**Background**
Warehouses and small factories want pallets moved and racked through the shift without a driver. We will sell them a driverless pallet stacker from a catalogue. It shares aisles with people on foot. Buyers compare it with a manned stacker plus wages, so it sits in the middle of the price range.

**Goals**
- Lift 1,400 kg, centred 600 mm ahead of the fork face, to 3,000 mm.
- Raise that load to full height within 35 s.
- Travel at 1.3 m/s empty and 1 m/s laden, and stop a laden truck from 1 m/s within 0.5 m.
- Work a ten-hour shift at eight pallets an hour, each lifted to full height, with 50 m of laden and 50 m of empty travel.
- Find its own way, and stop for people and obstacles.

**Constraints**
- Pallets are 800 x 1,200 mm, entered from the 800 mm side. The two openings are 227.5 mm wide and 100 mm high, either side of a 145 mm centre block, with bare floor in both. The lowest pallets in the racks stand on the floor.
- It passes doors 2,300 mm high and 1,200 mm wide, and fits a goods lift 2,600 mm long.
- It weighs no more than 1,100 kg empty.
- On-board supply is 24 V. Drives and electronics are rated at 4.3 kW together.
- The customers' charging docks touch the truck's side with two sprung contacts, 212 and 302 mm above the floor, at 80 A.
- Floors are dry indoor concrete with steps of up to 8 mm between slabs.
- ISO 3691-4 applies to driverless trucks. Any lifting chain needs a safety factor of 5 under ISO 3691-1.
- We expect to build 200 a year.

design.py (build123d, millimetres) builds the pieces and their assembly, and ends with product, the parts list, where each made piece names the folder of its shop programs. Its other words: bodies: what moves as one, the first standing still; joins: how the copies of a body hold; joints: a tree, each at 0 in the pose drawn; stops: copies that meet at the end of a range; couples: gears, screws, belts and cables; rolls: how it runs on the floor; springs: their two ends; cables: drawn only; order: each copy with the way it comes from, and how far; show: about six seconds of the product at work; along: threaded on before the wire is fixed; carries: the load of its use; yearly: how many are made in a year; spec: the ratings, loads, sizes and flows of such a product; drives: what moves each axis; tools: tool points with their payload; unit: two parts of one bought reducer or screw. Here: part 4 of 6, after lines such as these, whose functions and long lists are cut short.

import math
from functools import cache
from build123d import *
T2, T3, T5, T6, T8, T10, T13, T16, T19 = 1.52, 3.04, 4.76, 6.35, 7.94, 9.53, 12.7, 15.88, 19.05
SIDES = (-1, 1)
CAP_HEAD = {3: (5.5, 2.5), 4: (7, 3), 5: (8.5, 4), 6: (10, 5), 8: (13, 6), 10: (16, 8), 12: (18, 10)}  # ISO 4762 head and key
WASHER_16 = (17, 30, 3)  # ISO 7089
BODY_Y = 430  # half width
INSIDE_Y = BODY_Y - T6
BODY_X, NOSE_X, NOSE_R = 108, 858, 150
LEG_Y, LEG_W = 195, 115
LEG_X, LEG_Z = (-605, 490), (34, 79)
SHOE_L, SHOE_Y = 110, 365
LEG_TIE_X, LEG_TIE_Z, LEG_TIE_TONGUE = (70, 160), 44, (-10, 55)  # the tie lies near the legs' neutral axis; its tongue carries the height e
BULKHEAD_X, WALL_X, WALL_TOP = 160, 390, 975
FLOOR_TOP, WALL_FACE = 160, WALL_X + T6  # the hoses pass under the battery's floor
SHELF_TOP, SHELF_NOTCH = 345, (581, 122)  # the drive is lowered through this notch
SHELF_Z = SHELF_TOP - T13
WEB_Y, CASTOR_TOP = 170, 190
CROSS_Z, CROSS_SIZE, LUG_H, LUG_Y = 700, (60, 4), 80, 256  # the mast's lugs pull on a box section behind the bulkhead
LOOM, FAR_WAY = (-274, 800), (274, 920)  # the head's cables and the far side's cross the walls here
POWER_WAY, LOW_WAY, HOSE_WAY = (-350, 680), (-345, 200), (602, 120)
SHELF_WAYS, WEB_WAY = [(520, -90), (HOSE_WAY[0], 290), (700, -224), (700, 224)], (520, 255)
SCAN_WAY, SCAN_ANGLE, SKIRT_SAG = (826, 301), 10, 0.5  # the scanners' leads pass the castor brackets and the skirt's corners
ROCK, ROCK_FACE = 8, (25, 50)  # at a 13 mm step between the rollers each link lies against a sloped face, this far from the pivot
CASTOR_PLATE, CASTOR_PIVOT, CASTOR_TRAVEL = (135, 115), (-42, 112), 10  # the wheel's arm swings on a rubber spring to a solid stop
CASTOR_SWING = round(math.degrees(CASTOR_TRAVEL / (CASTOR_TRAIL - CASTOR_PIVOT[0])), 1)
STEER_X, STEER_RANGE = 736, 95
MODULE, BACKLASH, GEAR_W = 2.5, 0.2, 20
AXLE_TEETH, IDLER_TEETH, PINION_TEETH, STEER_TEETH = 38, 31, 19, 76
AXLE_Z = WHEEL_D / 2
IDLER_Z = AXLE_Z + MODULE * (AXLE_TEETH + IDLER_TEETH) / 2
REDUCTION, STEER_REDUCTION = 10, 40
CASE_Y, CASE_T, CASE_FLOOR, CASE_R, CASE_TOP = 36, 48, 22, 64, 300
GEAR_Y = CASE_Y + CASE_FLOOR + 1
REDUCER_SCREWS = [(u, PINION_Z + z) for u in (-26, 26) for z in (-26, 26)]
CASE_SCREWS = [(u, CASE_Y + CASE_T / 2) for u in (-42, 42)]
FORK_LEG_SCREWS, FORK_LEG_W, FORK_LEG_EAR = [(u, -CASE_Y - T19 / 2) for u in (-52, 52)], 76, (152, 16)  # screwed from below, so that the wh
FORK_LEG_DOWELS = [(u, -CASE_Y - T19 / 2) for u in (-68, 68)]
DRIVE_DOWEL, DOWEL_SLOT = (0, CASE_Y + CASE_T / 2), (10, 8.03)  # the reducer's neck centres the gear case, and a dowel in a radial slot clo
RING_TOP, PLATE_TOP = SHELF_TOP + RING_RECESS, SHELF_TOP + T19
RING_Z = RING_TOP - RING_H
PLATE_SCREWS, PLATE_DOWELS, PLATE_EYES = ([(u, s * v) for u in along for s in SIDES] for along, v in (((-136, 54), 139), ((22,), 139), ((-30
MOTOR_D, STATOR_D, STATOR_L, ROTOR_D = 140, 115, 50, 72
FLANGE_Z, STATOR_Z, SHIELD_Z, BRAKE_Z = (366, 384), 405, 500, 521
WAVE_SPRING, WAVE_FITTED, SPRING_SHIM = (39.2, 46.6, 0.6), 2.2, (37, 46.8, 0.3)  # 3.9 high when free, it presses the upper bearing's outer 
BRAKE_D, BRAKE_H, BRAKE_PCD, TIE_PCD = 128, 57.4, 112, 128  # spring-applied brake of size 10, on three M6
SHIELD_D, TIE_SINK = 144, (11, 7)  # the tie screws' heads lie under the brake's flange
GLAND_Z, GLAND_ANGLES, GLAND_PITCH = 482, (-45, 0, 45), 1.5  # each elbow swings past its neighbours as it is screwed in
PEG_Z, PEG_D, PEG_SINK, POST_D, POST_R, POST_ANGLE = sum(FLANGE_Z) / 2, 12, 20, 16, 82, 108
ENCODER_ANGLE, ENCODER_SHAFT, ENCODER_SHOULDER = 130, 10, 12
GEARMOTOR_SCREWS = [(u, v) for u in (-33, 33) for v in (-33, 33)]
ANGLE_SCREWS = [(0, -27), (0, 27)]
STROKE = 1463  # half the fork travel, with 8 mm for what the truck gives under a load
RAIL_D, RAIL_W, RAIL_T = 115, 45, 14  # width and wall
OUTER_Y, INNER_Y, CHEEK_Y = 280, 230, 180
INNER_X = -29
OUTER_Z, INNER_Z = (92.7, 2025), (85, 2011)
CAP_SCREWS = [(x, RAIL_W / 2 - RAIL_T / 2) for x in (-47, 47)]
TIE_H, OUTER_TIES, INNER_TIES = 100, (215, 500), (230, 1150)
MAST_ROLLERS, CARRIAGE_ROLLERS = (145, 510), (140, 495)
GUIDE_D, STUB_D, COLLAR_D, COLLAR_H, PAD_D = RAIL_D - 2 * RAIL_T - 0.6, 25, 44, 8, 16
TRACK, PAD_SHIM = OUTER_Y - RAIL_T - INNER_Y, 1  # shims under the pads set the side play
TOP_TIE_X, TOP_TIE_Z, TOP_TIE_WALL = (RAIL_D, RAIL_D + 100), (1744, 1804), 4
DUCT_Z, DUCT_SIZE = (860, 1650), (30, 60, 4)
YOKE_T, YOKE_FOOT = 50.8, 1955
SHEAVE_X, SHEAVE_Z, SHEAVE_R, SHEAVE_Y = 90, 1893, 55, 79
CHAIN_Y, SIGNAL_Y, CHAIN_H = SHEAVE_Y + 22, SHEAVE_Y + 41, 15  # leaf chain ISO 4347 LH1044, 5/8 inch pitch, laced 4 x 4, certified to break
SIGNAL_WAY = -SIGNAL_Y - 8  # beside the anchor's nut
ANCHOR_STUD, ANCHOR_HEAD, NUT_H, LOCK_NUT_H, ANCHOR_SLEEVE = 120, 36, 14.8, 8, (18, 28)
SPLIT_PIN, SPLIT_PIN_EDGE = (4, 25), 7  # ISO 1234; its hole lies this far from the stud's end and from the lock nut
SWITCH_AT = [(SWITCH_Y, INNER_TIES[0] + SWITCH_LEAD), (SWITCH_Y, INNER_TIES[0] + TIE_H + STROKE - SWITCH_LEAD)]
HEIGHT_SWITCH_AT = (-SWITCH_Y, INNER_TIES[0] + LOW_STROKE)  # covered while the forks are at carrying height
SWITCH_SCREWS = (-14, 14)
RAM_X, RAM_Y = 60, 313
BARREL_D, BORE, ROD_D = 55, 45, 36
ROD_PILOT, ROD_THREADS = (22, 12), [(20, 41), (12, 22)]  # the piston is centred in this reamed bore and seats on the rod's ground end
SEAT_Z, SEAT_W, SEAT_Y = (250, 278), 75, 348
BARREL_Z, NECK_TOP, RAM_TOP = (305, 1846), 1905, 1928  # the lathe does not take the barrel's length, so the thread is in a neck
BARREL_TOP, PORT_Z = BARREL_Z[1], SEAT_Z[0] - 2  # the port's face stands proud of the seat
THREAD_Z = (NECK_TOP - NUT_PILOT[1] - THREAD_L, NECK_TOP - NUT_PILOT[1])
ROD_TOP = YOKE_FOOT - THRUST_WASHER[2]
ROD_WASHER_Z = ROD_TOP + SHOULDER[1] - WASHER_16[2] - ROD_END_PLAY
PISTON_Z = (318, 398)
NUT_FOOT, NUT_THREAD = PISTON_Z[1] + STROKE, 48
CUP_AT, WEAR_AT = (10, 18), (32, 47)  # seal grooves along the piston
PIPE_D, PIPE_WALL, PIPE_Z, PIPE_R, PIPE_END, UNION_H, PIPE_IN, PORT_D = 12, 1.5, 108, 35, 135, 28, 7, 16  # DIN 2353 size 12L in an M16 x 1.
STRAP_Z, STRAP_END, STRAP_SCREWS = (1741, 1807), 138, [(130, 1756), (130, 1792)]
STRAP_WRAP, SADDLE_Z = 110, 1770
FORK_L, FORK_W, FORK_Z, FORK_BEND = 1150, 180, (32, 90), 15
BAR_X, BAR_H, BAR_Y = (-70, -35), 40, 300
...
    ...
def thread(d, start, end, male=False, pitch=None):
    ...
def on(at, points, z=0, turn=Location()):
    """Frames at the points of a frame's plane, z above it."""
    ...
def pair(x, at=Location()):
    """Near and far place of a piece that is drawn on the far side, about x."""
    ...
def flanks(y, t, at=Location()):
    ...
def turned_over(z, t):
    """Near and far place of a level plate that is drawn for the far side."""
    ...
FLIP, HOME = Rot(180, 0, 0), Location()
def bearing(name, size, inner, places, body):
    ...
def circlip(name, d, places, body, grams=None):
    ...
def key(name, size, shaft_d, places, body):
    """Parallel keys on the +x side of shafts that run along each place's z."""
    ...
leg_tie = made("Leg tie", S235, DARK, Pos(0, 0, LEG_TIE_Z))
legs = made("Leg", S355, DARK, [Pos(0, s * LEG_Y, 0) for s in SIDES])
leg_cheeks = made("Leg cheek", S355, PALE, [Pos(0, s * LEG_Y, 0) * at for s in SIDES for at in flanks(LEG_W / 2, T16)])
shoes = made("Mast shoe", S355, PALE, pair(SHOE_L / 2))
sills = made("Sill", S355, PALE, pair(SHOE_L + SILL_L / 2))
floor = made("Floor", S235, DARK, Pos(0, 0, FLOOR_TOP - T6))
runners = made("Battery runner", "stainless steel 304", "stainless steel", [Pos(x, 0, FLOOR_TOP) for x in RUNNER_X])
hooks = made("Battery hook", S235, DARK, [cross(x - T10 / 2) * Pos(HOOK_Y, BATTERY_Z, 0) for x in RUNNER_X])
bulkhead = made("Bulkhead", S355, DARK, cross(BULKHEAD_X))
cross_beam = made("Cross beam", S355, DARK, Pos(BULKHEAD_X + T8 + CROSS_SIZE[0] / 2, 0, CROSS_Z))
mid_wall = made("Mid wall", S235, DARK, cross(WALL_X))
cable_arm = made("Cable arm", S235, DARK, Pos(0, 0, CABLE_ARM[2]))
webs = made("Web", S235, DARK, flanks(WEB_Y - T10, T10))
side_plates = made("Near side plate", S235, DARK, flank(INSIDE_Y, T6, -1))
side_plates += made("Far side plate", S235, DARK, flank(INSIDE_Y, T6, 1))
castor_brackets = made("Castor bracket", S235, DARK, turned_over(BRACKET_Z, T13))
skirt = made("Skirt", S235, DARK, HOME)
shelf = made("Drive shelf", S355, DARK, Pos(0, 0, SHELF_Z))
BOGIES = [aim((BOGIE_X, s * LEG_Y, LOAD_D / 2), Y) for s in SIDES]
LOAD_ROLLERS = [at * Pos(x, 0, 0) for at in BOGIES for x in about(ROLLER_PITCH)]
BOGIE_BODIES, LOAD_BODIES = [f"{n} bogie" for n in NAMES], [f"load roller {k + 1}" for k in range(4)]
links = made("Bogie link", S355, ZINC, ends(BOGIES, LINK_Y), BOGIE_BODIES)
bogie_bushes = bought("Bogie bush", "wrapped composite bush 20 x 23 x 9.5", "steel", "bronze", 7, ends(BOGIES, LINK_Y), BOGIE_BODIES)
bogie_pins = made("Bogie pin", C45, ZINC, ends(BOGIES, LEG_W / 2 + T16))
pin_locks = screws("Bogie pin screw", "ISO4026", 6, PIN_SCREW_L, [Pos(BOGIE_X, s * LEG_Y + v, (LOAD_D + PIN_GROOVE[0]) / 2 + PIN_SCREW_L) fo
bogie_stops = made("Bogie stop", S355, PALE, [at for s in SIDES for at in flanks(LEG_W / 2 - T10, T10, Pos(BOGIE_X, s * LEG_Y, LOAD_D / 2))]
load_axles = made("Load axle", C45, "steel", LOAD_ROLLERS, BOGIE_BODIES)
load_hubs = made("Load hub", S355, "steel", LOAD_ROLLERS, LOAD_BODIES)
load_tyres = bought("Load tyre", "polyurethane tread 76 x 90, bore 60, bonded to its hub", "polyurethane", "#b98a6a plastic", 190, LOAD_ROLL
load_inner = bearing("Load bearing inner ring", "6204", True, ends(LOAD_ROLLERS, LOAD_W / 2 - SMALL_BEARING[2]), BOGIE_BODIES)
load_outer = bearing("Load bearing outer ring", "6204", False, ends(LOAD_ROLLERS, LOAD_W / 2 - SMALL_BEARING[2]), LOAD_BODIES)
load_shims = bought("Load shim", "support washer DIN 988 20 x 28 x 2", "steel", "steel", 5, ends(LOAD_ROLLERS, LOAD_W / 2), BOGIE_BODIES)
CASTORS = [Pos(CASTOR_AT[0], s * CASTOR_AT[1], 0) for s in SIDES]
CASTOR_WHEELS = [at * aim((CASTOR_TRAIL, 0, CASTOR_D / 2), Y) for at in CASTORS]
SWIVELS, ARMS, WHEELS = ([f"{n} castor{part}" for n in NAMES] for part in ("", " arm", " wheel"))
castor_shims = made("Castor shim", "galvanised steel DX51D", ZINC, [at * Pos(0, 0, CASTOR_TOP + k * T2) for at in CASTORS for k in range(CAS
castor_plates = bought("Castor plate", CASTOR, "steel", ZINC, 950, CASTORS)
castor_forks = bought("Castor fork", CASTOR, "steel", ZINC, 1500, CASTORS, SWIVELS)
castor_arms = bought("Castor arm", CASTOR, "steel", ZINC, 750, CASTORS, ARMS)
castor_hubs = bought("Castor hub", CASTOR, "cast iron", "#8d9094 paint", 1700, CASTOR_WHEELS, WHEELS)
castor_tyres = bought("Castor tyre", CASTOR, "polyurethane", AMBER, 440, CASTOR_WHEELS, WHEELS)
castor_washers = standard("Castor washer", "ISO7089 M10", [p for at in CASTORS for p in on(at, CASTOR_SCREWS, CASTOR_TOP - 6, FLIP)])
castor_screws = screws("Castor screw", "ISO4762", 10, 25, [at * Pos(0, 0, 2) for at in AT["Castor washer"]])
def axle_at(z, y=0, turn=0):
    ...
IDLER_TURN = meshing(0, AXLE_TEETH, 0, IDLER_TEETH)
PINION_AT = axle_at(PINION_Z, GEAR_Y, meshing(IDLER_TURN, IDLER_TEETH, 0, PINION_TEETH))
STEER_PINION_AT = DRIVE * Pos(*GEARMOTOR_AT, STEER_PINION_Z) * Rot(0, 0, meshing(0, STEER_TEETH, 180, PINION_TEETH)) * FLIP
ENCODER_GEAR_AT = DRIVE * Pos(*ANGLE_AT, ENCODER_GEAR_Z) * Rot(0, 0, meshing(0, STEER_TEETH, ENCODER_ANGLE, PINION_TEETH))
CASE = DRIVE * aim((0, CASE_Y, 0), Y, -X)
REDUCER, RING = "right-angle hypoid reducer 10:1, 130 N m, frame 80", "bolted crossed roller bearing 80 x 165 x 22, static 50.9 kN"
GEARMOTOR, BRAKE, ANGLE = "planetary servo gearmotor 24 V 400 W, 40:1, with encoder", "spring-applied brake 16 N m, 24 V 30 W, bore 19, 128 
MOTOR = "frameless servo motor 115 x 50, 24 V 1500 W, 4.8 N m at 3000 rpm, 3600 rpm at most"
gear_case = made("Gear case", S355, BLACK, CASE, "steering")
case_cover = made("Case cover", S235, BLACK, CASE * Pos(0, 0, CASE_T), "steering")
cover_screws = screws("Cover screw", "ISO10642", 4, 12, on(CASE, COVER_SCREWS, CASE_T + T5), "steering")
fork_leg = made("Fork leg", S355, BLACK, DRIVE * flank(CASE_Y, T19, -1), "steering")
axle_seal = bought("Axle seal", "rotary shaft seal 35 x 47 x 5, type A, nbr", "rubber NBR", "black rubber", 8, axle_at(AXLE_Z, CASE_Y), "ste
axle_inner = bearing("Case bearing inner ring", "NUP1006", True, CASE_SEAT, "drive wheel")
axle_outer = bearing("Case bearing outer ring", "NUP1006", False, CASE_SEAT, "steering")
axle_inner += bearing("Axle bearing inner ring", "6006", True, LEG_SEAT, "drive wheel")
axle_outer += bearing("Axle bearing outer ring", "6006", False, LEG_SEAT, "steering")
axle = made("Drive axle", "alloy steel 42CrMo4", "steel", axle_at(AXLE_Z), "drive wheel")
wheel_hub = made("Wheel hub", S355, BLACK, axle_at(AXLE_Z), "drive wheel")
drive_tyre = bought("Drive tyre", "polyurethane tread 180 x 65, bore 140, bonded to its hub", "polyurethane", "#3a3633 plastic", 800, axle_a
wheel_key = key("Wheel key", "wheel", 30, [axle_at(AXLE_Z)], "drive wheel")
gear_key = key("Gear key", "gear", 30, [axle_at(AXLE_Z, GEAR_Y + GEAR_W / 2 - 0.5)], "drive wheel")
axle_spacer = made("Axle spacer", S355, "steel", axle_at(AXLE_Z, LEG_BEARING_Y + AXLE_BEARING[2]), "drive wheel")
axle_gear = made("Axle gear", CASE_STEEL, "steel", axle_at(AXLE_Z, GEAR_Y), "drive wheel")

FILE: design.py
axle_clip = circlip("Axle circlip", 30, axle_at(AXLE_Z, GEAR_END), "drive wheel")
case_clip = circlip("Case circlip", 55, axle_at(AXLE_Z, CASE_CLIP_Y), "steering")
axle_washer = bought("Axle washer", "large or penny washer ISO7093 M12, 37 x 3, zinc steel", "steel", ZINC, 22, axle_at(AXLE_Z, LEG_BEARING_Y) * FLIP, "drive wheel")
axle_screw = screws("Axle screw", "ISO4762", 12, 25, AT["Axle washer"][0] * Pos(0, 0, AXLE_WASHER[2]), "drive wheel")
idler_pin = made("Idler pin", C45, "steel", axle_at(IDLER_Z, GEAR_Y - 1), "steering")
idler_inner = bearing("Idler bearing inner ring", "NUP204", True, axle_at(IDLER_Z, GEAR_Y + 3), "steering")
idler_outer = bearing("Idler bearing outer ring", "NUP204", False, axle_at(IDLER_Z, GEAR_Y + 3), "idler")
idler = made("Idler gear", CASE_STEEL, "steel", axle_at(IDLER_Z, GEAR_Y, IDLER_TURN), "idler")
PINION_BODIES = ["drive pinion", "steering pinion"]
pinions = made("Pinion", CASE_STEEL, "steel", [PINION_AT, STEER_PINION_AT], PINION_BODIES)
pinion_keys = key("Pinion key", "pinion", 20, [at * Pos(0, 0, PINION_KEY_Z) for at in AT["Pinion"]], PINION_BODIES)
small_clips = circlip("Small circlip", 20, [*(at * Pos(0, 0, GEAR_W) for at in AT["Pinion"]), axle_at(IDLER_Z, GEAR_Y + 3 + SMALL_BEARING[2])], [*PINION_BODIES, "steering"])
reducer = bought("Reducer housing", REDUCER, "aluminium", "#8d9094 paint", 2700, DRIVE, "steering", threads=[thread(6, (u, CASE_Y, z), (u, CASE_Y - 14, z)) for u, z in REDUCER_SCREWS])
reducer += bought("Reducer output", REDUCER, "steel", STEEL, 350, PINION_AT, "drive pinion")
reducer += bought("Reducer input", REDUCER, "steel", STEEL, 250, DRIVE, "rotor")
reducer_screws = screws("Reducer screw", "ISO4762", 6, 25, on(CASE, REDUCER_SCREWS, CASE_FLOOR - 6.5), "steering")
steering_gear = made("Steering gear", C45, "steel", DRIVE, "steering")
drive_dowel = standard("Drive dowel", "ISO2338 8x16", DRIVE * Pos(*DRIVE_DOWEL, CASE_TOP - 8), "steering")
case_screws = screws("Case screw", "ISO4762", 10, 30, on(DRIVE, CASE_SCREWS, CASE_TOP + 11), "steering")
fork_leg_screws = screws("Fork leg screw", "ISO4762", 8, 30, on(DRIVE, FORK_LEG_SCREWS, CASE_TOP - FORK_LEG_EAR[1], FLIP), "steering")
leg_dowels = bought("Fork leg dowel", "pull dowel 8 m6 x 30, steel, ISO 8735", "hardened steel", STEEL, 11, on(DRIVE, FORK_LEG_DOWELS, CASE_TOP - FORK_LEG_EAR[1]), "steering")
drive_plate = made("Drive plate", S355, BLACK, DRIVE * Pos(0, 0, SHELF_TOP))
plate_dowels = standard("Plate dowel", "ISO2338 8x24", on(DRIVE, PLATE_DOWELS, SHELF_Z + 0.5))
plate_screws = screws("Plate screw", "ISO4762", 10, 30, on(DRIVE, PLATE_SCREWS, PLATE_TOP))
ring = bought("Slewing outer ring", RING, "bearing steel", STEEL, 1479, DRIVE * Pos(0, 0, RING_Z))
ring += bought("Slewing inner ring", RING, "bearing steel", STEEL, 1121, DRIVE * Pos(0, 0, RING_Z), "steering")
outer_ring_screws = screws("Outer ring screw", "ISO4762", 5, 30, on(DRIVE, OUTER_SCREWS, RING_Z + 5.4, FLIP))
inner_ring_screws = screws("Inner ring screw", "ISO4762", 5, 65, on(DRIVE, INNER_SCREWS, INNER_SCREW_Z), "steering")
motor_flange = made("Motor flange", ALUMINIUM, "aluminium", DRIVE, "steering")
motor_housing = made("Motor housing", S355, BLACK, DRIVE, "steering")
motor_shield = made("Motor shield", ALUMINIUM, "aluminium", DRIVE, "steering")
tie_screws = screws("Tie screw", "ISO4762", 6, 140, on(DRIVE, TIE_SCREWS, BRAKE_Z - TIE_SINK[1]), "steering")
stator = bought("Stator", MOTOR, "electrical steel", "copper", 2700, DRIVE * Pos(0, 0, STATOR_Z), "steering")
rotor = bought("Rotor", MOTOR, "steel", "nickel", 1250, DRIVE * Pos(0, 0, STATOR_Z), "rotor")
motor_shaft = made("Motor shaft", C45, "steel", DRIVE, "rotor")
MOTOR_SEATS = [DRIVE * Pos(0, 0, z) for z in (LOWER_BEARING_Z, UPPER_BEARING_Z)]
motor_inner = bearing("Motor bearing inner ring", "6204", True, MOTOR_SEATS, "rotor")
motor_outer = bearing("Motor bearing outer ring", "6204", False, MOTOR_SEATS, "steering")
wave_spring = bought("Wave spring", "wave spring washer for bearing 6204, 46.6 x 39.2 x 0.6, 90 N", "spring steel", "bright steel", 2.3, MOTOR_SEATS[1] * Pos(0, 0, SMALL_BEARING[2]), "steering", flexible=True)
spring_shim = bought("Spring shim", "shim ring DIN 988 37 x 47 x 0.3", "steel", "steel", 1.5, AT["Wave spring"][0] * Pos(0, 0, WAVE_FITTED), "steering")
motor_keys = key("Motor key", "motor", 19, [DRIVE * Pos(0, 0, z) for z in (INPUT_KEY_Z, BRAKE_KEY_Z)], "rotor")
motor_glands = bought("Motor gland", "angled cable gland M20 x 1.5 with lock nut, clamps 7 to 13 mm", "brass", "nickel", 90, [DRIVE * at for at in GLANDS], "steering",
                      threads=[thread(20, (0, 0, 0), (0, 0, -10), True, GLAND_PITCH)])
brake = bought("Brake body", BRAKE, "steel", "blackened steel", 3200, DRIVE * Pos(0, 0, BRAKE_Z), "steering", threads=[thread(3, (0, v, BRAKE_H), (0, v, BRAKE_H - 8)) for v in about(62)])
brake += bought("Brake disc", BRAKE, "steel", "steel", 255, DRIVE * Pos(0, 0, BRAKE_Z), "rotor")
brake_screws = screws("Brake screw", "ISO4762", 6, 70, on(DRIVE, BRAKE_SCREWS, ENCODER_Z), "steering")
encoder_ring = bought("Encoder magnet ring", "magnetic encoder ring, bore 12, 64 poles, for a set screw", "steel", "nickel", 30, DRIVE * Pos(0, 0, ENCODER_Z + 6), "rotor", threads=[thread(3, (12.5, 0, 6), (6, 0, 6))])
ring_lock = screws("Magnet ring screw", "ISO4026", 3, 6, AT["Encoder magnet ring"][0] * aim((5.98 + 6, 0, 6), X), "rotor")
motor_encoder = bought("Motor encoder", "magnetic sin/cos safety encoder 5 V, two channels, with commutation", "pa6", "black plastic", 70, DRIVE * Pos(0, 0, ENCODER_Z), "steering")
encoder_screws = screws("Encoder screw", "ISO4762", 3, 8, on(DRIVE, [(0, v) for v in about(62)], ENCODER_Z + 2), "steering")
peg = bought("Steering peg", "hardened dowel pin 12 m6 x 40, steel, ISO 8734", "hardened steel", STEEL, 35, DRIVE * aim((MOTOR_D / 2 - PEG_SINK, 0, PEG_Z), X), "steering")
posts = standard("Steering post", "ISO2338 16x35", on(DRIVE, POSTS, RING_TOP + 0.5))
GEARMOTOR_FRAME, ANGLE_FRAME = (DRIVE * Pos(*at, PLATE_TOP) for at in (GEARMOTOR_AT, ANGLE_AT))
gearmotor = bought("Gearmotor", GEARMOTOR, "steel", "#2b2b2e paint", 3300, GEARMOTOR_FRAME)
gearmotor += bought("Gearmotor shaft", GEARMOTOR, "steel", STEEL, 400, STEER_PINION_AT, "steering pinion")
gearmotor_screws = screws("Gearmotor screw", "ISO4762", 6, 20, on(GEARMOTOR_FRAME, GEARMOTOR_SCREWS, 10))
angle_encoder = bought("Angle encoder", ANGLE, "aluminium", "aluminium", 220, ANGLE_FRAME)
angle_encoder += bought("Angle encoder shaft", ANGLE, "stainless steel", STEEL, 45, ENCODER_GEAR_AT, "encoder pinion")
angle_screws = screws("Angle encoder screw", "ISO4762", 4, 12, on(ANGLE_FRAME, ANGLE_SCREWS, 4))
encoder_pinion = made("Encoder pinion", "acetal (POM)", "white plastic", ENCODER_GEAR_AT, "encoder pinion")
encoder_key = key("Encoder key", "encoder", ENCODER_SHAFT, [ENCODER_GEAR_AT * Pos(0, 0, ENCODER_SEAT_L / 2)], "encoder pinion")
encoder_clip = circlip("Encoder circlip", ENCODER_SHAFT, ENCODER_GEAR_AT * FLIP, "encoder pinion", grams=0.4)


# ---- Outer mast
def rails(x, y):
    return [MAST * Pos(x + RAIL_D / 2, s * (y - RAIL_W / 2), 0) * Rot(0, 0, 90 - 90 * s) for s in SIDES]


outer_rails = made("Outer rail", S355, BLACK, rails(0, OUTER_Y))
feet = made("Mast foot", S355, BLACK, pair(SHOE_L / 2, Pos(0, 0, LEG_Z[1])))
outer_ties = made("Lower outer tie", S355, BLACK, MAST * cross(RAIL_D) * Pos(0, OUTER_TIES[0], 0))
outer_ties += made("Upper outer tie", S355, BLACK, MAST * cross(RAIL_D) * Pos(0, OUTER_TIES[1], 0))
mast_lugs = made("Mast lug", S355, BLACK, flanks(LUG_Y, T13))
top_tie = made("Top tie", S355, BLACK, MAST)
anchor_sleeves = made("Anchor sleeve", S355, BLACK, [MAST * Pos(FIXED_X, s * CHAIN_Y, 0) for s in SIDES])
tie_ends = made("Tie end", S355, BLACK, flanks(TIE_END_Y, T13, MAST))
cable_bush = bought("Cable bush", "cable sleeve 7 x 11 x 60 with collar", "rubber EPDM", "black rubber", 5, MAST * Pos(FIXED_X, SIGNAL_WAY, 0))
duct = made("Cable duct", S235, PALE, MAST * Pos(RAIL_D + DUCT_SIZE[0] / 2, LOOM[0], 0))
seats = made("Cylinder seat", S355, PALE, pair(RAM_X, MAST))
saddles = made("Cylinder saddle", S355, BLACK, [MAST * at for at in turned_over(SADDLE_Z, T8)])

# ---- Inner mast
inner_rails = made("Near inner rail", S355, GREY, MAST * Pos(INNER_X + RAIL_D / 2, RAIL_W / 2 - INNER_Y, 0), "inner mast")
inner_rails += made("Far inner rail", S355, GREY, MAST * Pos(INNER_X + RAIL_D / 2, INNER_Y - RAIL_W / 2, 0), "inner mast")
inner_ties = made("Lower inner tie", S355, GREY, MAST * cross(INNER_X + RAIL_D) * Pos(0, INNER_TIES[0], 0), "inner mast")
inner_ties += made("Upper inner tie", S355, GREY, MAST * cross(INNER_X + RAIL_D) * Pos(0, INNER_TIES[1], 0), "inner mast")
yoke_beam = made("Yoke beam", S355, PALE, MAST * Pos(0, 0, YOKE_FOOT), "inner mast")
sheave_plates = made("Sheave plate", S355, BLACK, flanks(SHEAVE_Y - T19, T19, MAST), "inner mast")
keepers = made("Chain keeper", S235, BLACK, [MAST * aim((x, s * (SHEAVE_Y - T19), z), Y * s) for s in SIDES for x, z in KEEPERS], "inner mast")
CAPS = [*(at * Pos(0, 0, OUTER_Z[1]) for at in rails(0, OUTER_Y)), *(at * Pos(0, 0, INNER_Z[1]) for at in rails(INNER_X, INNER_Y))]
caps = made("Rail cap", S235, PALE, CAPS, ["chassis", "inner mast"])
cap_screws = screws("Cap screw", "ISO10642", 6, 16, [p for at in CAPS for p in on(at, CAP_SCREWS, T6)], ["chassis", "inner mast"])

# ---- Guide rollers and sheaves
GUIDES = [MAST * aim((x, s * y, z), Y * s) for x, y, heights in ((RAIL_D / 2, INNER_Y, MAST_ROLLERS), (INNER_X + RAIL_D / 2, CHEEK_Y, CARRIAGE_ROLLERS)) for s in SIDES for z in heights]
SHEAVES = [MAST * aim((SHEAVE_X, s * SHEAVE_Y, SHEAVE_Z), Y * s) for s in SIDES]
CARRIERS, GUIDE_BODIES, SHEAVE_BODIES = ["inner mast"] * 4 + ["carriage"] * 4, [f"guide roller {k + 1}" for k in range(8)], [f"{n} sheave" for n in NAMES]
WIDTH = ROLLER_BEARING[2]
GUIDE_SEATS = [*(at * Pos(0, 0, COLLAR_H) for at in GUIDES), *(at * Pos(0, 0, COLLAR_H + k * WIDTH) for at in SHEAVES for k in (0, 1))]
GUIDE_CLIPS = [*(at * Pos(0, 0, COLLAR_H + WIDTH) for at in GUIDES), *(at * Pos(0, 0, COLLAR_H + 2 * WIDTH) for at in SHEAVES)]
stubs = made("Roller stub", S355, "steel", GUIDES, CARRIERS)
stubs += made("Sheave stub", S355, "steel", SHEAVES, "inner mast")
guide_rollers = made("Guide roller", CASE_STEEL, STEEL, GUIDES, GUIDE_BODIES)
guide_rollers += made("Sheave", "alloy steel 42CrMo4", "blackened steel", SHEAVES, SHEAVE_BODIES)
guide_inner = bearing("Guide bearing inner ring", "6207", True, GUIDE_SEATS, CARRIERS + ["inner mast"] * 4)
guide_outer = bearing("Guide bearing outer ring", "6207", False, GUIDE_SEATS, GUIDE_BODIES + [n for n in SHEAVE_BODIES for _ in (0, 1)])
stub_clips = circlip("Stub circlip", 35, GUIDE_CLIPS, CARRIERS + ["inner mast"] * 2)
bore_clips = circlip("Bore circlip", 72, GUIDE_CLIPS, GUIDE_BODIES + SHEAVE_BODIES)
pad_shims = bought("Pad shim", "shim ring DIN 988 17 x 24 x 1, or as the side play asks", "steel", "steel", 2, [at * Pos(0, 0, STUB_END) for at in GUIDES], CARRIERS)
side_pads = made("Side pad", "phosphor bronze", "bronze", [at * Pos(0, 0, STUB_END + PAD_SHIM) for at in GUIDES], CARRIERS)
ANCHOR_SEATS = [(FIXED_X, *TOP_TIE_Z), (HANGING_X, CHAIN_BAR_Z, CHAIN_BAR_Z + T19)]
ANCHOR_Z = [under - WASHER_16[2] - NUT_H - LOCK_NUT_H - 2 * SPLIT_PIN_EDGE + ANCHOR_STUD for _, under, _ in ANCHOR_SEATS]
anchors = bought("Chain anchor", "leaf chain anchor bolt M16 x 120 with pin and split pin hole, for LH1044, breaking load 66.7 kN", "steel", "blackened steel", 300, [MAST * Pos(x, s * CHAIN_Y, z) for x, z in zip((FIXED_X, HANGING_X), ANCHOR_Z) for s in SIDES],
                 ["chassis", "carriage"], threads=[thread(16, (0, 0, 0), (0, 0, -ANCHOR_STUD), True)])
upper_washers = standard("Upper anchor washer", "ISO7089 M16", [MAST * Pos(x, s * CHAIN_Y, top) for x, _, top in ANCHOR_SEATS for s in SIDES], ["chassis", "carriage"])
lower_washers = standard("Lower anchor washer", "ISO7089 M16", [MAST * Pos(x, s * CHAIN_Y, under) * FLIP for x, under, _ in ANCHOR_SEATS for s in SIDES], ["chassis", "carriage"])
upper_nuts = standard("Upper anchor nut", "ISO4032 M16", [at * Pos(0, 0, WASHER_16[2]) for at in AT["Upper anchor washer"]], ["chassis", "carriage"])
lower_nuts = standard("Lower anchor nut", "ISO4032 M16", [at * Pos(0, 0, WASHER_16[2]) for at in AT["Lower anchor washer"]], ["chassis", "carriage"])
lock_nuts = standard("Anchor lock nut", "ISO4035 M16", [at * Pos(0, 0, NUT_H) for at in AT["Lower anchor nut"]], ["chassis", "carriage"])
split_pins = bought("Anchor split pin", "split pin ISO 1234 4 x 25, zinc-plated steel", "mild steel", ZINC, 2.9, [at * SPLIT_PIN_AT for at in AT["Chain anchor"]], ["chassis", "carriage"], set=True)

# ---- Lift cylinders
RAMS = [MAST * Pos(RAM_X, s * RAM_Y, 0) for s in SIDES]


def in_rams(z):
    return [at * Pos(0, 0, z) for at in RAMS]


bases = made("Cylinder base", S355, PALE, RAMS)
barrels = made("Barrel", S355, PALE, RAMS)
necks = made("Cylinder neck", S355, PALE, RAMS, threads=[thread(NUT_THREAD, (0, 0, THREAD_Z[1]), (0, 0, THREAD_Z[0]), False, 1.5)])
head_nuts = made("Head nut", C45, ZINC, RAMS, threads=[thread(NUT_THREAD, (0, 0, NUT_THREAD_Z[1]), (0, 0, NUT_THREAD_Z[0]), True, 1.5)])
rod_bushes = bought("Rod bush", "wrapped composite bush 36 x 40 x 30", "steel", "bronze", 52, in_rams(RAM_TOP - WIPER_SIZE[2] - BUSH_SIZE[2]))
wipers = bought("Wiper", "metal-cased rod wiper 36 x 44 x 7", "rubber NBR", "black rubber", 9, in_rams(RAM_TOP - WIPER_SIZE[2]))
pistons = made("Piston", C45, "steel", RAMS, "inner mast", threads=[thread(20, (0, 0, PISTON_THREAD_Z[0]), (0, 0, PISTON_THREAD_Z[1]), True)])
piston_seals = bought("Piston seal", "hydraulic piston seal 35 x 45 x 7.5, polyurethane u-cup, 400 bar", "rubber", "#2f6fb5 rubber", 5, in_rams(PISTON_Z[0] + CUP_AT[0] + 0.5), "inner mast")
wear_rings = bought("Wear ring", "piston guide strip 1.5 x 15 for bore 45, PTFE-bronze", "PTFE", "#7a5a3a plastic", 8, in_rams(PISTON_Z[0] + WEAR_AT[0]), "inner mast", flexible=True)
rods = made("Piston rod", "hardened shaft steel", "chrome", RAMS, "inner mast", threads=[thread(20, (0, 0, PISTON_Z[1] + ROD_PILOT[1]), (0, 0, PISTON_Z[1] + ROD_THREADS[0][1]))])
thrust_washers = bought("Thrust washer", "PTFE-lined steel thrust washer 18 x 32 x 1.5", "steel", "bronze", 6, in_rams(ROD_TOP), "inner mast")
rod_washers = standard("Rod washer", "ISO7089 M16", in_rams(ROD_WASHER_Z), "inner mast")
rod_screws = bought("Rod screw", "shoulder screw 16 x 40, M12, ISO 7379, 12.9", "alloy steel 12.9", "blackened steel", 108, in_rams(ROD_TOP), "inner mast", threads=[thread(12, (0, 0, -4), (0, 0, -18), True)])
seat_screws = screws("Seat screw", "ISO4026", 6, 20, [MAST * aim((RAM_X, s * (RAM_Y + 12.4 + 20), sum(SEAT_Z) / 2), Y * s) for s in SIDES])

port_unions = bought("Port union", "cutting-ring union 12L, M16 x 1.5, with burst valve", "steel", ZINC, 70, in_rams(PORT_Z), threads=[thread(PORT_D, (0, 0, 0), (0, 0, 12), True, 1.5)])
pipes = made("Feed pipe", S235, ZINC, [MAST * Pos(0, s * RAM_Y, 0) for s in SIDES])
hose_unions = bought("Hose union", "hydraulic hose end DN8 with cutting-ring union 12L", "steel", ZINC, 95, [MAST * aim((PIPE_END - PIPE_IN, s * RAM_Y, PIPE_Z), X) for s in SIDES])
straps = made("Cylinder strap", S235, "#cfcfd4 paint", [at * turn for at, turn in zip(in_rams(sum(STRAP_Z) / 2), (FLIP, HOME))])
strap_screws = screws("Strap screw", "ISO7380", 8, 20, [MAST * aim((x, s * (BRACKET_Y + T3), z), Y * s) for s in SIDES for x, z in STRAP_SCREWS], finish="blackened steel")

# ---- Carriage
TIPS = [FORKS * Pos(TIP_X, s * LEG_Y, 0) for s in SIDES]
FACE = MAST * cross(FACE_X)
BLADE_AT = MAST * aim((BLADE[0][0], 0, BLADE[0][1]), (BLADE[0][1] - BLADE[1][1], 0, BLADE[1][0] - BLADE[0][0]), -Y)
carriage_plate = made("Carriage plate", S355, YELLOW, FACE, "carriage")
forks = made("Fork", S355, PALE, [FORKS * Pos(0, s * LEG_Y, 0) * cross(0) for s in SIDES], "carriage")
stiffeners = made("Fork stiffener", S355, PALE, [FORKS * Pos(0, s * LEG_Y + v, 0) for s in SIDES for v in about(FORK_W - 2 * T6 - STIFFENER[1])], "carriage")
tip_plates = made("Tip plate", S355, PALE, [at * Pos(0, 0, FORK_Z[1] - T6) for at in TIPS], "carriage")
tip_rims = made("Tip rim", S235, YELLOW, TIPS, "carriage")
heel_beam = made("Heel beam", S355, YELLOW, FACE, "carriage")
flap_rest = made("Flap rest", S235, PALE, MAST, "carriage")
upper_bar = made("Upper bar", S355, YELLOW, MAST, "carriage")
heel_blocks = made("Heel block", S355, YELLOW, pair(sum(BAR_X) / 2, MAST), "carriage")
side_bars = made("Side bar", S355, YELLOW, flanks(BAR_Y, T13, MAST), "carriage")
roller_cheeks = made("Roller cheek", S355, BLACK, flanks(CHEEK_Y - T19, T19, MAST), "carriage")
chain_bar = made("Chain bar", S355, BLACK, MAST * Pos(0, 0, CHAIN_BAR_Z), "carriage")
ears = made("Flap ear", S235, GREEN, flanks(EAR_Y, T3, MAST), "flap")
blade = made("Flap blade", S235, GREEN, BLADE_AT, "flap")
flap_pins = made("Flap pin", "stainless steel 303", "stainless steel", [MAST * aim((FLAP_PIVOT[0], s * (BAR_Y + T13), FLAP_PIVOT[1]), Y * s) for s in SIDES], "carriage")
flap_spacers = bought("Flap spacer", "polyamide spacer 10.5 x 20 x 5, or as the side play asks", "pa6", "white plastic", 1.3,
                      [MAST * aim((FLAP_PIVOT[0], s * BAR_Y, FLAP_PIVOT[1]), Y * -s) for s in SIDES], "carriage")
stop_pins = standard("Flap stop pin", f"ISO2338 6x{FLAP_STOP_L}", [MAST * aim((FLAP_PIVOT[0], s * (BAR_Y + T13 - FLAP_STOP_L), FLAP_STOP_Z), Y * s) for s in SIDES], "carriage")
flap_springs = made("Flap spring", "stainless steel 304", "stainless steel", [MAST * aim((FACE_X + SPRING_SINK, y, SPRING_Z), -X) for y in SPRING_Y], "carriage")
flap_sensor = bought("Flap sensor", "flanged inductive sensor M12 x 1, 24 V, 4 mm", "brass", "nickel", 25, FACE * Pos(*FLAP_SENSOR, -3), "carriage", threads=[thread(12, (0, 0, 3), (0, 0, 40), True, 1)])
sensor_nut = standard("Sensor nut", "ISO4035 M12x1", FACE * Pos(*FLAP_SENSOR, T13), "carriage")
junction = bought("Junction box", "sensor junction box 24 V, three M8 ports", "pa6", "black plastic", 110, FACE * Pos(*JUNCTION, T13), "carriage")
junction_screws = screws("Junction screw", "ISO4762", 4, 12, on(AT["Junction box"][0], JUNCTION_SCREWS, EAR_T), "carriage")
tip_sensors = bought("Tip sensor", "diffuse photoelectric sensor 24 V, 300 mm", "ABS", "blue plastic", 20, [at * Pos(TIP_SENSOR_X, 0, FORK_Z[1] - T6) for at in TIPS], "carriage",
                     threads=[thread(3, (u, 0, 0), (u, 0, -8)) for u in TIP_SENSOR_SCREWS])
tip_screws = screws("Tip screw", "ISO10642", 3, 12, [p for at in AT["Tip sensor"] for p in on(at, [(u, 0) for u in TIP_SENSOR_SCREWS], T6)], "carriage")
switches = bought("End switch", "flat inductive switch 40 x 26 x 11, 24 V, 4 mm", "pa6", "orange plastic", 25, [MAST * aim((RAIL_D, y, z), -X, -Y) for y, z in SWITCH_AT])
height_switch = bought("Height switch", "flat inductive safety switch 40 x 26 x 11, 24 V, 4 mm, two channels", "pa6", "yellow plastic", 25, MAST * aim((RAIL_D, *HEIGHT_SWITCH_AT), -X, -Y))
switch_screws = screws("Switch screw", "ISO4762", 4, 10, [p for at in AT["End switch"] + AT["Height switch"] for p in on(at, [(u, 0) for u in SWITCH_SCREWS], 6)])
wire_box = bought("Height encoder", "absolute draw-wire encoder 3 m, 24 V, 0.15 mm a step", "aluminium", "black anodised aluminium", 520, Pos(WIRE_BOX_X, 0, LEG_TIE_Z + T13))
wire_screws = screws("Height encoder screw", "ISO4762", 5, 12, on(AT["Height encoder"][0], [(0, y) for y in WIRE_SCREWS], EAR_T))

# ---- Head
LIDAR, LIDAR_AT = "navigation lidar 360 degrees, 24 V 10 W, Ethernet", MAST * Pos(LIDAR_X, 0, 0)
brackets = made("Head bracket", S235, YELLOW, flanks(HEAD_IN, T6, MAST))
head_shims = made("Head shim", "galvanised steel DX51D", ZINC, flanks(HEAD_IN - T2, T2, MAST))
lidar_shelf = made("Lidar shelf", S235, YELLOW, MAST * Pos(0, 0, LIDAR_SHELF))
head_floor = made("Head floor", S235, BLUE, MAST * Pos(0, 0, CHIN_FLOOR[1]))
chin = made("Head chin", S235, BLUE, MAST * Pos(CHIN_X, 0, CHIN_FLOOR[1] + T3) * Rot(0, -math.degrees(math.atan(CHIN_SLOPE)), 0) * Pos(0, 0, -T3))
head_shell = made("Head shell", "steel DC01", BLUE, MAST)
head_lid = made("Head lid", "steel DC01", BLUE, MAST * Pos(0, 0, HEAD_Z[1] - T2))
shell_screws = screws("Shell screw", "ISO7380", 5, 8, [MAST * aim((x, s * (BRACKET_Y + T2), z), Y * s) for s in SIDES for x, z in HEAD_SCREWS])
lidar = bought("Lidar body", LIDAR, "aluminium", "#6d6f73 paint", 650, LIDAR_AT, threads=[thread(5, (x - LIDAR_X, y, LIDAR_Z[0]), (x - LIDAR_X, y, LIDAR_Z[0] + 12)) for x, y in LIDAR_SCREWS])
lidar += bought("Lidar window", LIDAR, "PC", "#e0577a plastic", 120, LIDAR_AT)
lidar += bought("Lidar cap", LIDAR, "PC", "#5c5658 plastic", 30, LIDAR_AT)
lidar_spacers = bought("Lidar spacer", "levelling spacer 5.3 x 12 x 8.2", "aluminium", "aluminium", 2, on(MAST, LIDAR_SCREWS, LIDAR_SHELF + T5))
lidar_screws = screws("Lidar screw", "ISO4762", 5, 20, on(MAST, LIDAR_SCREWS, LIDAR_SHELF, FLIP))
camera = bought("Depth camera", "depth camera 24 V 3 W, Ethernet, on a swivel foot", "ABS", "#dcdcdc plastic", 320, MAST)
camera_screws = screws("Camera screw", "ISO7380", 4, 8, on(MAST, [(CAMERA_FOOT, y) for y in CAMERA_SCREWS], CHIN_FLOOR[1] - 4, FLIP))
ANTENNAS = [MAST * aim((ANTENNA_AT[0], s * (BRACKET_Y + T2), ANTENNA_AT[1]), Y * s, X * -s) for s in SIDES]
antennas = bought("Antenna", "WLAN panel antenna 2.4 and 5 GHz", "ASA", "white plastic", 140, ANTENNAS, threads=[thread(5, (0, v, 0), (0, v, 10)) for v in ANTENNA_SCREWS])
antenna_screws = screws("Antenna screw", "ISO4762", 5, 16, [p for at in ANTENNAS for p in on(at, [(0, v) for v in ANTENNA_SCREWS], -T2 - T6, FLIP)])

# ---- Scanner guards and bumper
GUARDS, SCANNER = [Pos(0, s * GUARD_Y, 0) for s in SIDES], "safety laser scanner 270 degrees, 24 V 4 W"
guard_backs = made("Guard back", S235, DARK, [GUARDS[0] * aim((NOSE_X + T13, 0, 0), -X, -Y), GUARDS[1] * cross(NOSE_X)])
guard_walls = made("Guard wall", S235, DARK, GUARDS)
guard_visors = made("Guard visor", S235, DARK, GUARDS)
guard_floors = made("Guard floor", S235, DARK, [at * turn for at, turn in zip(GUARDS, turned_over(GUARD_LOW[0], T5))])
guard_roofs = made("Guard roof", S235, DARK, [at * Pos(0, 0, GUARD_HIGH[1] - T5) for at in GUARDS])
guard_screws = screws("Guard screw", "ISO7380", 8, 20, [aim((NOSE_X + T13, s * (GUARD_Y + y), z), X) for s in SIDES for y, z in GUARD_SCREWS], finish="blackened steel")
roof_screws = screws("Roof screw", "ISO7380", 5, 12, [p for at in GUARDS for p in on(at, ROOF_SCREWS, GUARD_HIGH[1])], finish="blackened steel")
scanners = bought("Scanner body", SCANNER, "aluminium", "#2b2b2e paint", 950, [Pos(SCANNER_X, s * SCANNER_Y, 0) * Rot(0, 0, s * SCANNER_TURN) for s in SIDES],
                  threads=[thread(5, (0, y, SCANNER_Z), (0, y, SCANNER_Z + 12)) for _, y in SCANNER_SCREWS])
scanner_windows = bought("Scanner window", SCANNER, "PC", "#e4e8d8 plastic", 200, AT["Scanner body"])
scanner_screws = screws("Scanner screw", "ISO7380", 5, 12, [p for at in AT["Scanner body"] for p in on(at, SCANNER_SCREWS, GUARD_LOW[0], FLIP)])
bumper = made("Bumper tube", S235, DARK, Pos(0, 0, BUMPER_Z))
bumper_screws = screws("Bumper screw", "ISO4762", 6, 10, [aim((BUMPER_SCREW, s * (BUMPER_Y - math.sqrt((BUMPER_D / 2 - BUMPER_WALL) ** 2 - (CAP_HEAD[6][0] / 2) ** 2)), BUMPER_Z), Y * s) for s in SIDES], finish="blackened steel")
tube_plugs = bought("Tube plug", "push-in rubber plug for tube 30 x 2.5", "rubber EPDM", "#38363a rubber", 3, [aim((BUMPER_START, s * BUMPER_Y, BUMPER_Z), -X) for s in SIDES])
safety_edge = bought("Safety edge", "pressure-sensitive safety edge 830 mm, self-adhesive, 8k2", "rubber EPDM", "#38363a rubber", 960, Pos(BUMPER_X, 0, BUMPER_Z))


# ---- Fittings on the side plates
def outside(at, side=-1):
    return aim((at[0], side * BODY_Y, at[1]), Y * side)


PAD, STOP, RESET = outside(PAD_AT), "mushroom emergency stop 22 mm, head 40, long thread for panels to 8 mm, 2 NC", "push button 22 mm, blue, 1 NO"
KEY, STUDS = "key switch 22 mm, two positions, 1 NO", [(STUD_X, v) for v in STRIP_Z]
pad = made("Charging pad", "acetal (POM)", "#3c3a3e plastic", PAD)
pad_washers = standard("Pad washer", "ISO7089 M6", on(PAD, PAD_SCREWS, PAD_H - 13.6))
pad_screws = screws("Pad screw", "ISO4762", 6, 20, on(PAD, PAD_SCREWS, PAD_H - 12), finish="blackened steel")
strips = made("Charging strip", "brass C360", "brass", on(PAD, [(0, v) for v in STRIP_Z], PAD_H))
strip_screws = screws("Strip screw", "ISO10642", 6, 25, on(PAD, [(u, v) for u in STRIP_SCREWS[:2] for v in STRIP_Z], PAD_H + T6))
terminal_screws = screws("Terminal screw", "ISO10642", 6, 60, on(PAD, STUDS, PAD_H + T6))
pillars = made("Terminal pillar", "brass C360", "brass", on(PAD, STUDS, PAD_H, FLIP))
cable_lugs = bought("Cable lug", "bare ring terminal 25 mm2, M6, DIN 46234", "copper", "tin", 6.8, [at * Pos(0, 0, PILLAR[2]) for at in AT["Terminal pillar"]])
terminal_washers = standard("Terminal washer", "ISO7089 M6", [at * Pos(0, 0, LUG_SIZE[1]) for at in AT["Cable lug"]])
terminal_nuts = standard("Terminal nut", "ISO4032 M6", [at * Pos(0, 0, 1.6) for at in AT["Terminal washer"]])
grille = made("Grille", "steel DC01", DARK, outside(FAN_AT))
fan = bought("Fan", "fan 92 x 25, 24 V 3 W", "PBT", "black plastic", 110, outside(FAN_AT) * Pos(0, 0, -T6) * FLIP, threads=[thread(4, (u, v, 0), (u, v, 25)) for u, v in FAN_SCREWS])
fan_screws = screws("Fan screw", "ISO7380", 4, 20, on(outside(FAN_AT), FAN_SCREWS, T3), finish="blackened steel")
SOCKET = "nine-pole panel socket with lid and latch, for the hand pendant and a 25 A hand charger"
service_socket = bought("Service socket", SOCKET, "zinc", "#2b2b2e paint", 260, outside(SOCKET_AT))
service_socket += bought("Socket contact", SOCKET, "brass", "nickel", 4, on(outside(SOCKET_AT), CONTACTS, SOCKET_FLOOR))
service_socket += bought("Socket latch", SOCKET, "stainless steel", "stainless steel", 24, outside(SOCKET_AT))
socket_screws = screws("Socket screw", "ISO7380", 4, 10, on(outside(SOCKET_AT), SOCKET_SCREWS, 4))
STOPS, STOP_BODIES = [at * Pos(0, 0, 1) for at in (outside(STOP_AT), Pos(*BOSS_AT, BOSS_TOP), outside(STOP_AT, 1))], ["near stop", "hood stop", "far stop"]
BUTTON_THREAD, BASE_THREAD = [thread(22, (0, 0, -1), (0, 0, -16), True, 1.5)], [thread(22, (0, 0, 0), (0, 0, -11), False, 1.5)]

legends = bought("Stop legend", "yellow emergency stop legend collar 64 mm", "ABS", "#f2b52a plastic", 19, [at * Pos(0, 0, -1) for at in STOPS])
stop_bodies = bought("Stop body", STOP, "pa6", "#f2b52a plastic", 14, STOPS, threads=BUTTON_THREAD)
stop_heads = bought("Stop head", STOP, "pa6", "#d0342c plastic", 14, STOPS, STOP_BODIES)
stop_contacts = bought("Stop contacts", STOP, "pa6", "grey plastic", 32, [at * Pos(0, 0, -1 - T6) for at in STOPS], threads=BASE_THREAD)
reset = bought("Reset body", RESET, "pa6", "black plastic", 14, outside(RESET_AT, 1), threads=BUTTON_THREAD)
reset += bought("Reset head", RESET, "pa6", "blue plastic", 5, outside(RESET_AT, 1))
reset_contacts = bought("Reset contacts", RESET, "pa6", "grey plastic", 25, outside(RESET_AT, 1) * Pos(0, 0, -T6), threads=BASE_THREAD)
key_switch = bought("Key switch body", KEY, "pa6", "black plastic", 14, outside(KEY_AT, 1), threads=BUTTON_THREAD)
key_switch += bought("Key barrel", KEY, "brass", "nickel", 20, outside(KEY_AT, 1))
key_contacts = bought("Key switch contacts", KEY, "pa6", "grey plastic", 25, outside(KEY_AT, 1) * Pos(0, 0, -T6), threads=BASE_THREAD)
isolator = bought("Isolator", "battery isolator switch 24 V 300 A, lockable", "pa6", "#d0342c plastic", 520, outside(ISOLATOR_AT, 1) * Pos(0, 0, -T6), threads=[thread(6, (u, v, 0), (u, v, -12)) for u, v in ISOLATOR_SCREWS])
isolator_screws = screws("Isolator screw", "ISO7380", 6, 16, on(outside(ISOLATOR_AT, 1), ISOLATOR_SCREWS), finish="blackened steel")
hatch = made("Battery hatch", "steel DC01", DARK, flank(BODY_Y, T2, 1))
hatch_screws = screws("Hatch screw", "ISO7380", 6, 8, [outside(at, 1) * Pos(0, 0, T2) for at in HATCH_SCREWS], finish="blackened steel")
BEACON = "flashing beacon with sounder 24 V 3 W, amber, 90 dB, for a 22 mm hole"
beacon = bought("Beacon", BEACON, "PC", "#f29a1f plastic", 60, Pos(*BEACON_AT, BOSS_TOP), threads=BUTTON_THREAD)
beacon_nut = bought("Beacon nut", BEACON, "pa6", "black plastic", 3, Pos(*BEACON_AT, BOSS_TOP - T6) * FLIP, threads=[thread(22, (0, 0, 0), (0, 0, 6), False, 1.5)])

# ---- Battery, power pack and electrics
PACK, PACK_FRAME = "hydraulic power pack 24 V 2.2 kW, 10.5 l/min at 110 bar, 6 l tank, with check valve, relief valve at 130 bar and proportional lowering valve", Pos(*PACK_AT, SHELF_TOP)
CARRIER = {"heat plate": lambda y, z: cross(WALL_FACE + T10) * Pos(y, z, 0) * Rot(0, 0, 180), "wall": lambda y, z: cross(WALL_FACE) * Pos(y, z, 0),
           "wall back": lambda y, z: aim((WALL_X, y, z), -X, -Y), "shelf": lambda x, y: Pos(x, y, SHELF_TOP)}
battery = bought("Battery", "LiFePO4 traction battery 24 V 210 Ah with management board, CAN, thermistors, protection and fuse", "steel", "#3d4a57 paint", 60000, Pos(0, 0, BATTERY_Z))
battery_screws = screws("Battery screw", "ISO4762", 8, 16, on(HOME, BATTERY_SCREWS, BATTERY_Z + BATTERY_FOOT[1]))
pack = bought("Power pack", PACK, "steel", "#55585c paint", 22000, PACK_FRAME, threads=[thread(PORT_D, (u - PACK_STUD, v, z), (u, v, z), True, PORT_PITCH) for u, v, z in PACK_PORTS])
hose_elbows = bought("Hose elbow", "hydraulic hose end DN8, 90 degrees, with swivel nut 10L", "steel", ZINC, 90, [PACK_FRAME * aim(port, X, -Z) for port in PACK_PORTS],
                     threads=[thread(PORT_D, (0, 0, -ELBOW_THREAD), (0, 0, 0), False, PORT_PITCH)])
pack_screws = screws("Pack screw", "ISO4762", 8, 16, on(PACK_FRAME, PACK_SCREWS, 4))
heat_plate = made("Heat plate", ALUMINIUM, "aluminium", cross(WALL_FACE))
heat_screws = screws("Heat plate screw", "ISO4762", 6, 16, on(cross(WALL_FACE), HEAT_SCREWS, T10))


def unit(name, sold_as, finish, grams):
    carrier, at = UNITS[name][:2]
    return bought(name, sold_as, "aluminium" if "aluminium" in finish else "PC", finish, grams, CARRIER[carrier](*at))


def unit_fixings(size):
    return [p for name in UNITS if UNITS[name][3] == size for p in on(AT[name][0], unit_ears(name), EAR_T)]


units = unit("Traction driver", "servo driver 24 V, 80 A, 200 A peak, CANopen, safe torque off, encoder output, separate 6 W logic supply", "black anodised aluminium", 1700)
units += unit("Pump driver", "DC pump controller 24 V 200 A, CANopen, with enable input, separate 3 W logic supply", "black anodised aluminium", 1300)
units += unit("Steering driver", "servo driver 24 V, 25 A, 60 A peak, CANopen, safe torque off, separate 6 W logic supply", "black anodised aluminium", 700)
units += unit("Computer", "industrial computer 24 V 35 W, passively cooled", "aluminium", 1100)
units += unit("Safety controller", "two-channel safety controller 24 V 5 W with speed monitor and 2 A outputs", "yellow plastic", 450)
units += unit("Vehicle controller", "vehicle PLC 24 V 5 W with CAN and attitude sensor", "grey plastic", 380)
units += unit("Network switch", "Ethernet switch with WLAN client, 24 V 8 W", "blue plastic", 350)
units += unit("Converter", "isolated DC converter 24 V to 24 V, 240 W, with enable input", "aluminium", 650)
units += unit("Main contactor", "contactor 250 A with mirror contact, coil 24 V 8 W", "black plastic", 480)
units += unit("Charge contactor", "contactor 150 A, coil 24 V 8 W", "black plastic", 430)
units += unit("Fuse holder", "covered fuse holder with 250 A main, 125 A charge, 30 A hand charger, 15 A control and 5 A precharge fuse", "black plastic", 220)
units += unit("Plus bar", "covered busbar 24 V 300 A with bolt-down outlet fuses of 150, 125 and 40 A", "red plastic", 280)
units += unit("Minus bar", "covered busbar 24 V 300 A, seven studs", "black plastic", 300)
units += unit("Precharge module", "precharge module 24 V, relay with 1 W coil and resistor 10 ohm 50 W", "aluminium", 180)
units += unit("Battery plug", "keyed battery connector pair 24 V 350 A with signal contacts", "red plastic", 380)
unit_screws_m4 = screws("Unit screw M4", "ISO4762", 4, 10, unit_fixings(4))
unit_screws_m5 = screws("Unit screw M5", "ISO4762", 5, 10, unit_fixings(5))
unit_screws_m6 = screws("Unit screw M6", "ISO4762", 6, 10, unit_fixings(6))
BOARD = cross(WALL_FACE + BOARD_LIFT) * Pos(*BOARD_AT, 0)
standoffs = bought("Standoff", "hexagon standoff M3 x 12, male and female", "brass", "nickel", 2.4, on(BOARD, BOARD_SCREWS, -BOARD_LIFT),
                   threads=[thread(3, (0, 0, 0), (0, 0, -6), True), thread(3, (0, 0, BOARD_LIFT), (0, 0, BOARD_LIFT - 7))])
board = made("IO board", "FR4", "green", BOARD)
board_screws = screws("Board screw", "ISO4762", 3, 6, on(BOARD, BOARD_SCREWS, 1.6))
grommets = bought("Bulkhead grommet", "rubber grommet 56, groove 8", "rubber EPDM", "black rubber", 9, on(cross(BULKHEAD_X), [LOOM, LOW_WAY]))
grommets += bought("Wall grommet", "rubber grommet 56, groove 6", "rubber EPDM", "black rubber", 7, on(cross(WALL_X), WALL_WAYS))
grommets += bought("Web grommet", "rubber grommet 56, groove 10", "rubber EPDM", "black rubber", 10, [*on(AT["Web"][0], [HOSE_WAY, WEB_WAY]), *on(AT["Web"][1], [HOSE_WAY])])
grommets += bought("Shelf grommet", "rubber grommet 56, groove 13", "rubber EPDM", "black rubber", 12, on(HOME, SHELF_WAYS, SHELF_Z))
small_grommets = bought("Skirt grommet", "rubber grommet 20, groove 7", "rubber EPDM", "black rubber", 2, [at * Pos(0, 0, -SKIRT_SAG) for at in SKIRT_WAYS])
small_grommets += bought("Bracket grommet", "rubber grommet 20, groove 13", "rubber EPDM", "black rubber", 3, [at * Pos(*SCAN_WAY, 0) for at in AT["Castor bracket"]])

# ---- Hood and lid
LID_FIXINGS = [*(aim((BULKHEAD_X + T8, y, z), -X) for y, z in LID_SCREWS), *(aim((WALL_FACE, y, z), -X) for y, z in TONGUE_SCREWS)]
hood = made("Hood", "ABS", BLUE, HOME)
lid = made("Battery lid", "ABS", BLUE, HOME)
lid_block = made("Lid block", "PA12", "grey plastic", HOME)
tongue = made("Hood tongue", "PA12", "grey plastic", HOME)
bosses = made("Stop boss", "PA12", BLUE, HOME)
bosses += made("Beacon boss", "PA12", BLUE, HOME)
inserts = standard("Cover insert", "INSERT M5x8", LID_FIXINGS)
cover_fixings = screws("Cover fixing", "ISO7380", 5, 16, [at * Pos(0, 0, t) for at, t in zip(LID_FIXINGS, (T8, T8, T6, T6))])
well_nuts = bought("Well nut", "rubber well nut M5", "rubber EPDM", "black rubber", 2, [aim((x, s * INSIDE_Y, z), Y * s) for s in SIDES for x, z in HOOD_SCREWS], threads=[thread(5, (0, 0, 0), (0, 0, -13))])
hood_screws = screws("Hood screw", "ISO7380", 5, 20, [outside(at, s) for s in SIDES for at in HOOD_SCREWS], finish="stainless steel")


# ---------------------------------------------------------------- Joints
def point(at, local=(0, 0, 0)):
    return [round(v, 4) for v in (at * Pos(*local)).position]


def way(at, local=Z):
    return [round(v, 7) for v in (at * Pos(*local)).position - at.position]


def place_of(copy):
    name, number = copy.rsplit("-", 1)
    return AT[name][int(number) - 1]


def hinge(name, carrier, at, **more):
    return {"name": name, "type": "hinge", "on": carrier, "moves": name, "at": point(at), "axis": way(at), **more}


def slide(name, carrier, body, at, travel, **more):
    return {"name": name, "type": "slide", "on": carrier, "moves": body, "at": point(at), "axis": way(at), "range": [0, travel], **more}


UPWARD, DOWNWARD = way(MAST), way(MAST, -Z)
JOINTS = [
    hinge("steering", "chassis", DRIVE * Pos(0, 0, RING_Z), range=[-STEER_RANGE, STEER_RANGE]),
    hinge("drive wheel", "steering", axle_at(AXLE_Z)), hinge("idler", "steering", axle_at(IDLER_Z, GEAR_Y)),
    hinge("drive pinion", "steering", PINION_AT), hinge("rotor", "steering", DRIVE * Pos(0, 0, STATOR_Z)),
    hinge("steering pinion", "chassis", DRIVE * Pos(*GEARMOTOR_AT, STEER_PINION_Z)), hinge("encoder pinion", "chassis", DRIVE * Pos(*ANGLE_AT, STEER_PINION_Z)),
    slide("lift", "chassis", "inner mast", MAST * Pos(RAM_X, 0, MAST_ROLLERS[1]), STROKE),
    slide("forks", "inner mast", "carriage", MAST * Pos(HANGING_X, 0, CARRIAGE_ROLLERS[0]), STROKE),
    hinge("flap", "carriage", MAST * aim((FLAP_PIVOT[0], 0, FLAP_PIVOT[1]), -Y), range=[0, FLAP_SWING]),
    *(hinge(name, carrier, at) for name, carrier, at in zip(GUIDE_BODIES + SHEAVE_BODIES, CARRIERS + ["inner mast"] * 2, GUIDES + SHEAVES)),
    # The bogies swing freely and the floor sets them
    *(hinge(name, "chassis", at, range=[-ROCK, ROCK], holds_by="load") for name, at in zip(BOGIE_BODIES, BOGIES)),
    *(hinge(name, BOGIE_BODIES[k // 2], at) for k, (name, at) in enumerate(zip(LOAD_BODIES, LOAD_ROLLERS))),
    *(hinge(name, "chassis", at * Pos(0, 0, CASTOR_TOP - 12)) for name, at in zip(SWIVELS, CASTORS)),
    # The floor holds each castor's arm against the rubber spring in its pivot, which leaves most of the rear weight on the drive wheel; the arm's droop is left out
    *(hinge(name, carrier, at * aim((CASTOR_PIVOT[0], 0, CASTOR_PIVOT[1]), -Y), range=[0, CASTOR_SWING], holds_by="load") for name, carrier, at in zip(ARMS, SWIVELS, CASTORS)),
    *(hinge(name, carrier, at) for name, carrier, at in zip(WHEELS, ARMS, CASTOR_WHEELS)),
    *(slide(name, "chassis", name, at * FLIP, 5, holds_by=[head, body]) for name, at, head, body in zip(STOP_BODIES, STOPS, stop_heads, stop_bodies)),
]
TRACTION_RATIO, STEERING_RATIO = REDUCTION * AXLE_TEETH / PINION_TEETH, STEER_REDUCTION * STEER_TEETH / PINION_TEETH
RAM_AREA, PUMP_MPA, RELIEF_MPA, PUMP_FLOW = 2 * math.pi * BORE**2 / 4, 11, 13, 10.5e6 / 60


# ---------------------------------------------------------------- Joins
def joined(how, *pairs):
    """Each pair is two lists of copies; the shorter is spread evenly over the longer."""
    return [[a[k * len(a) // n], b[k * len(b) // n], how] for a, b in pairs for n in [max(len(a), len(b))] for k in range(n)]
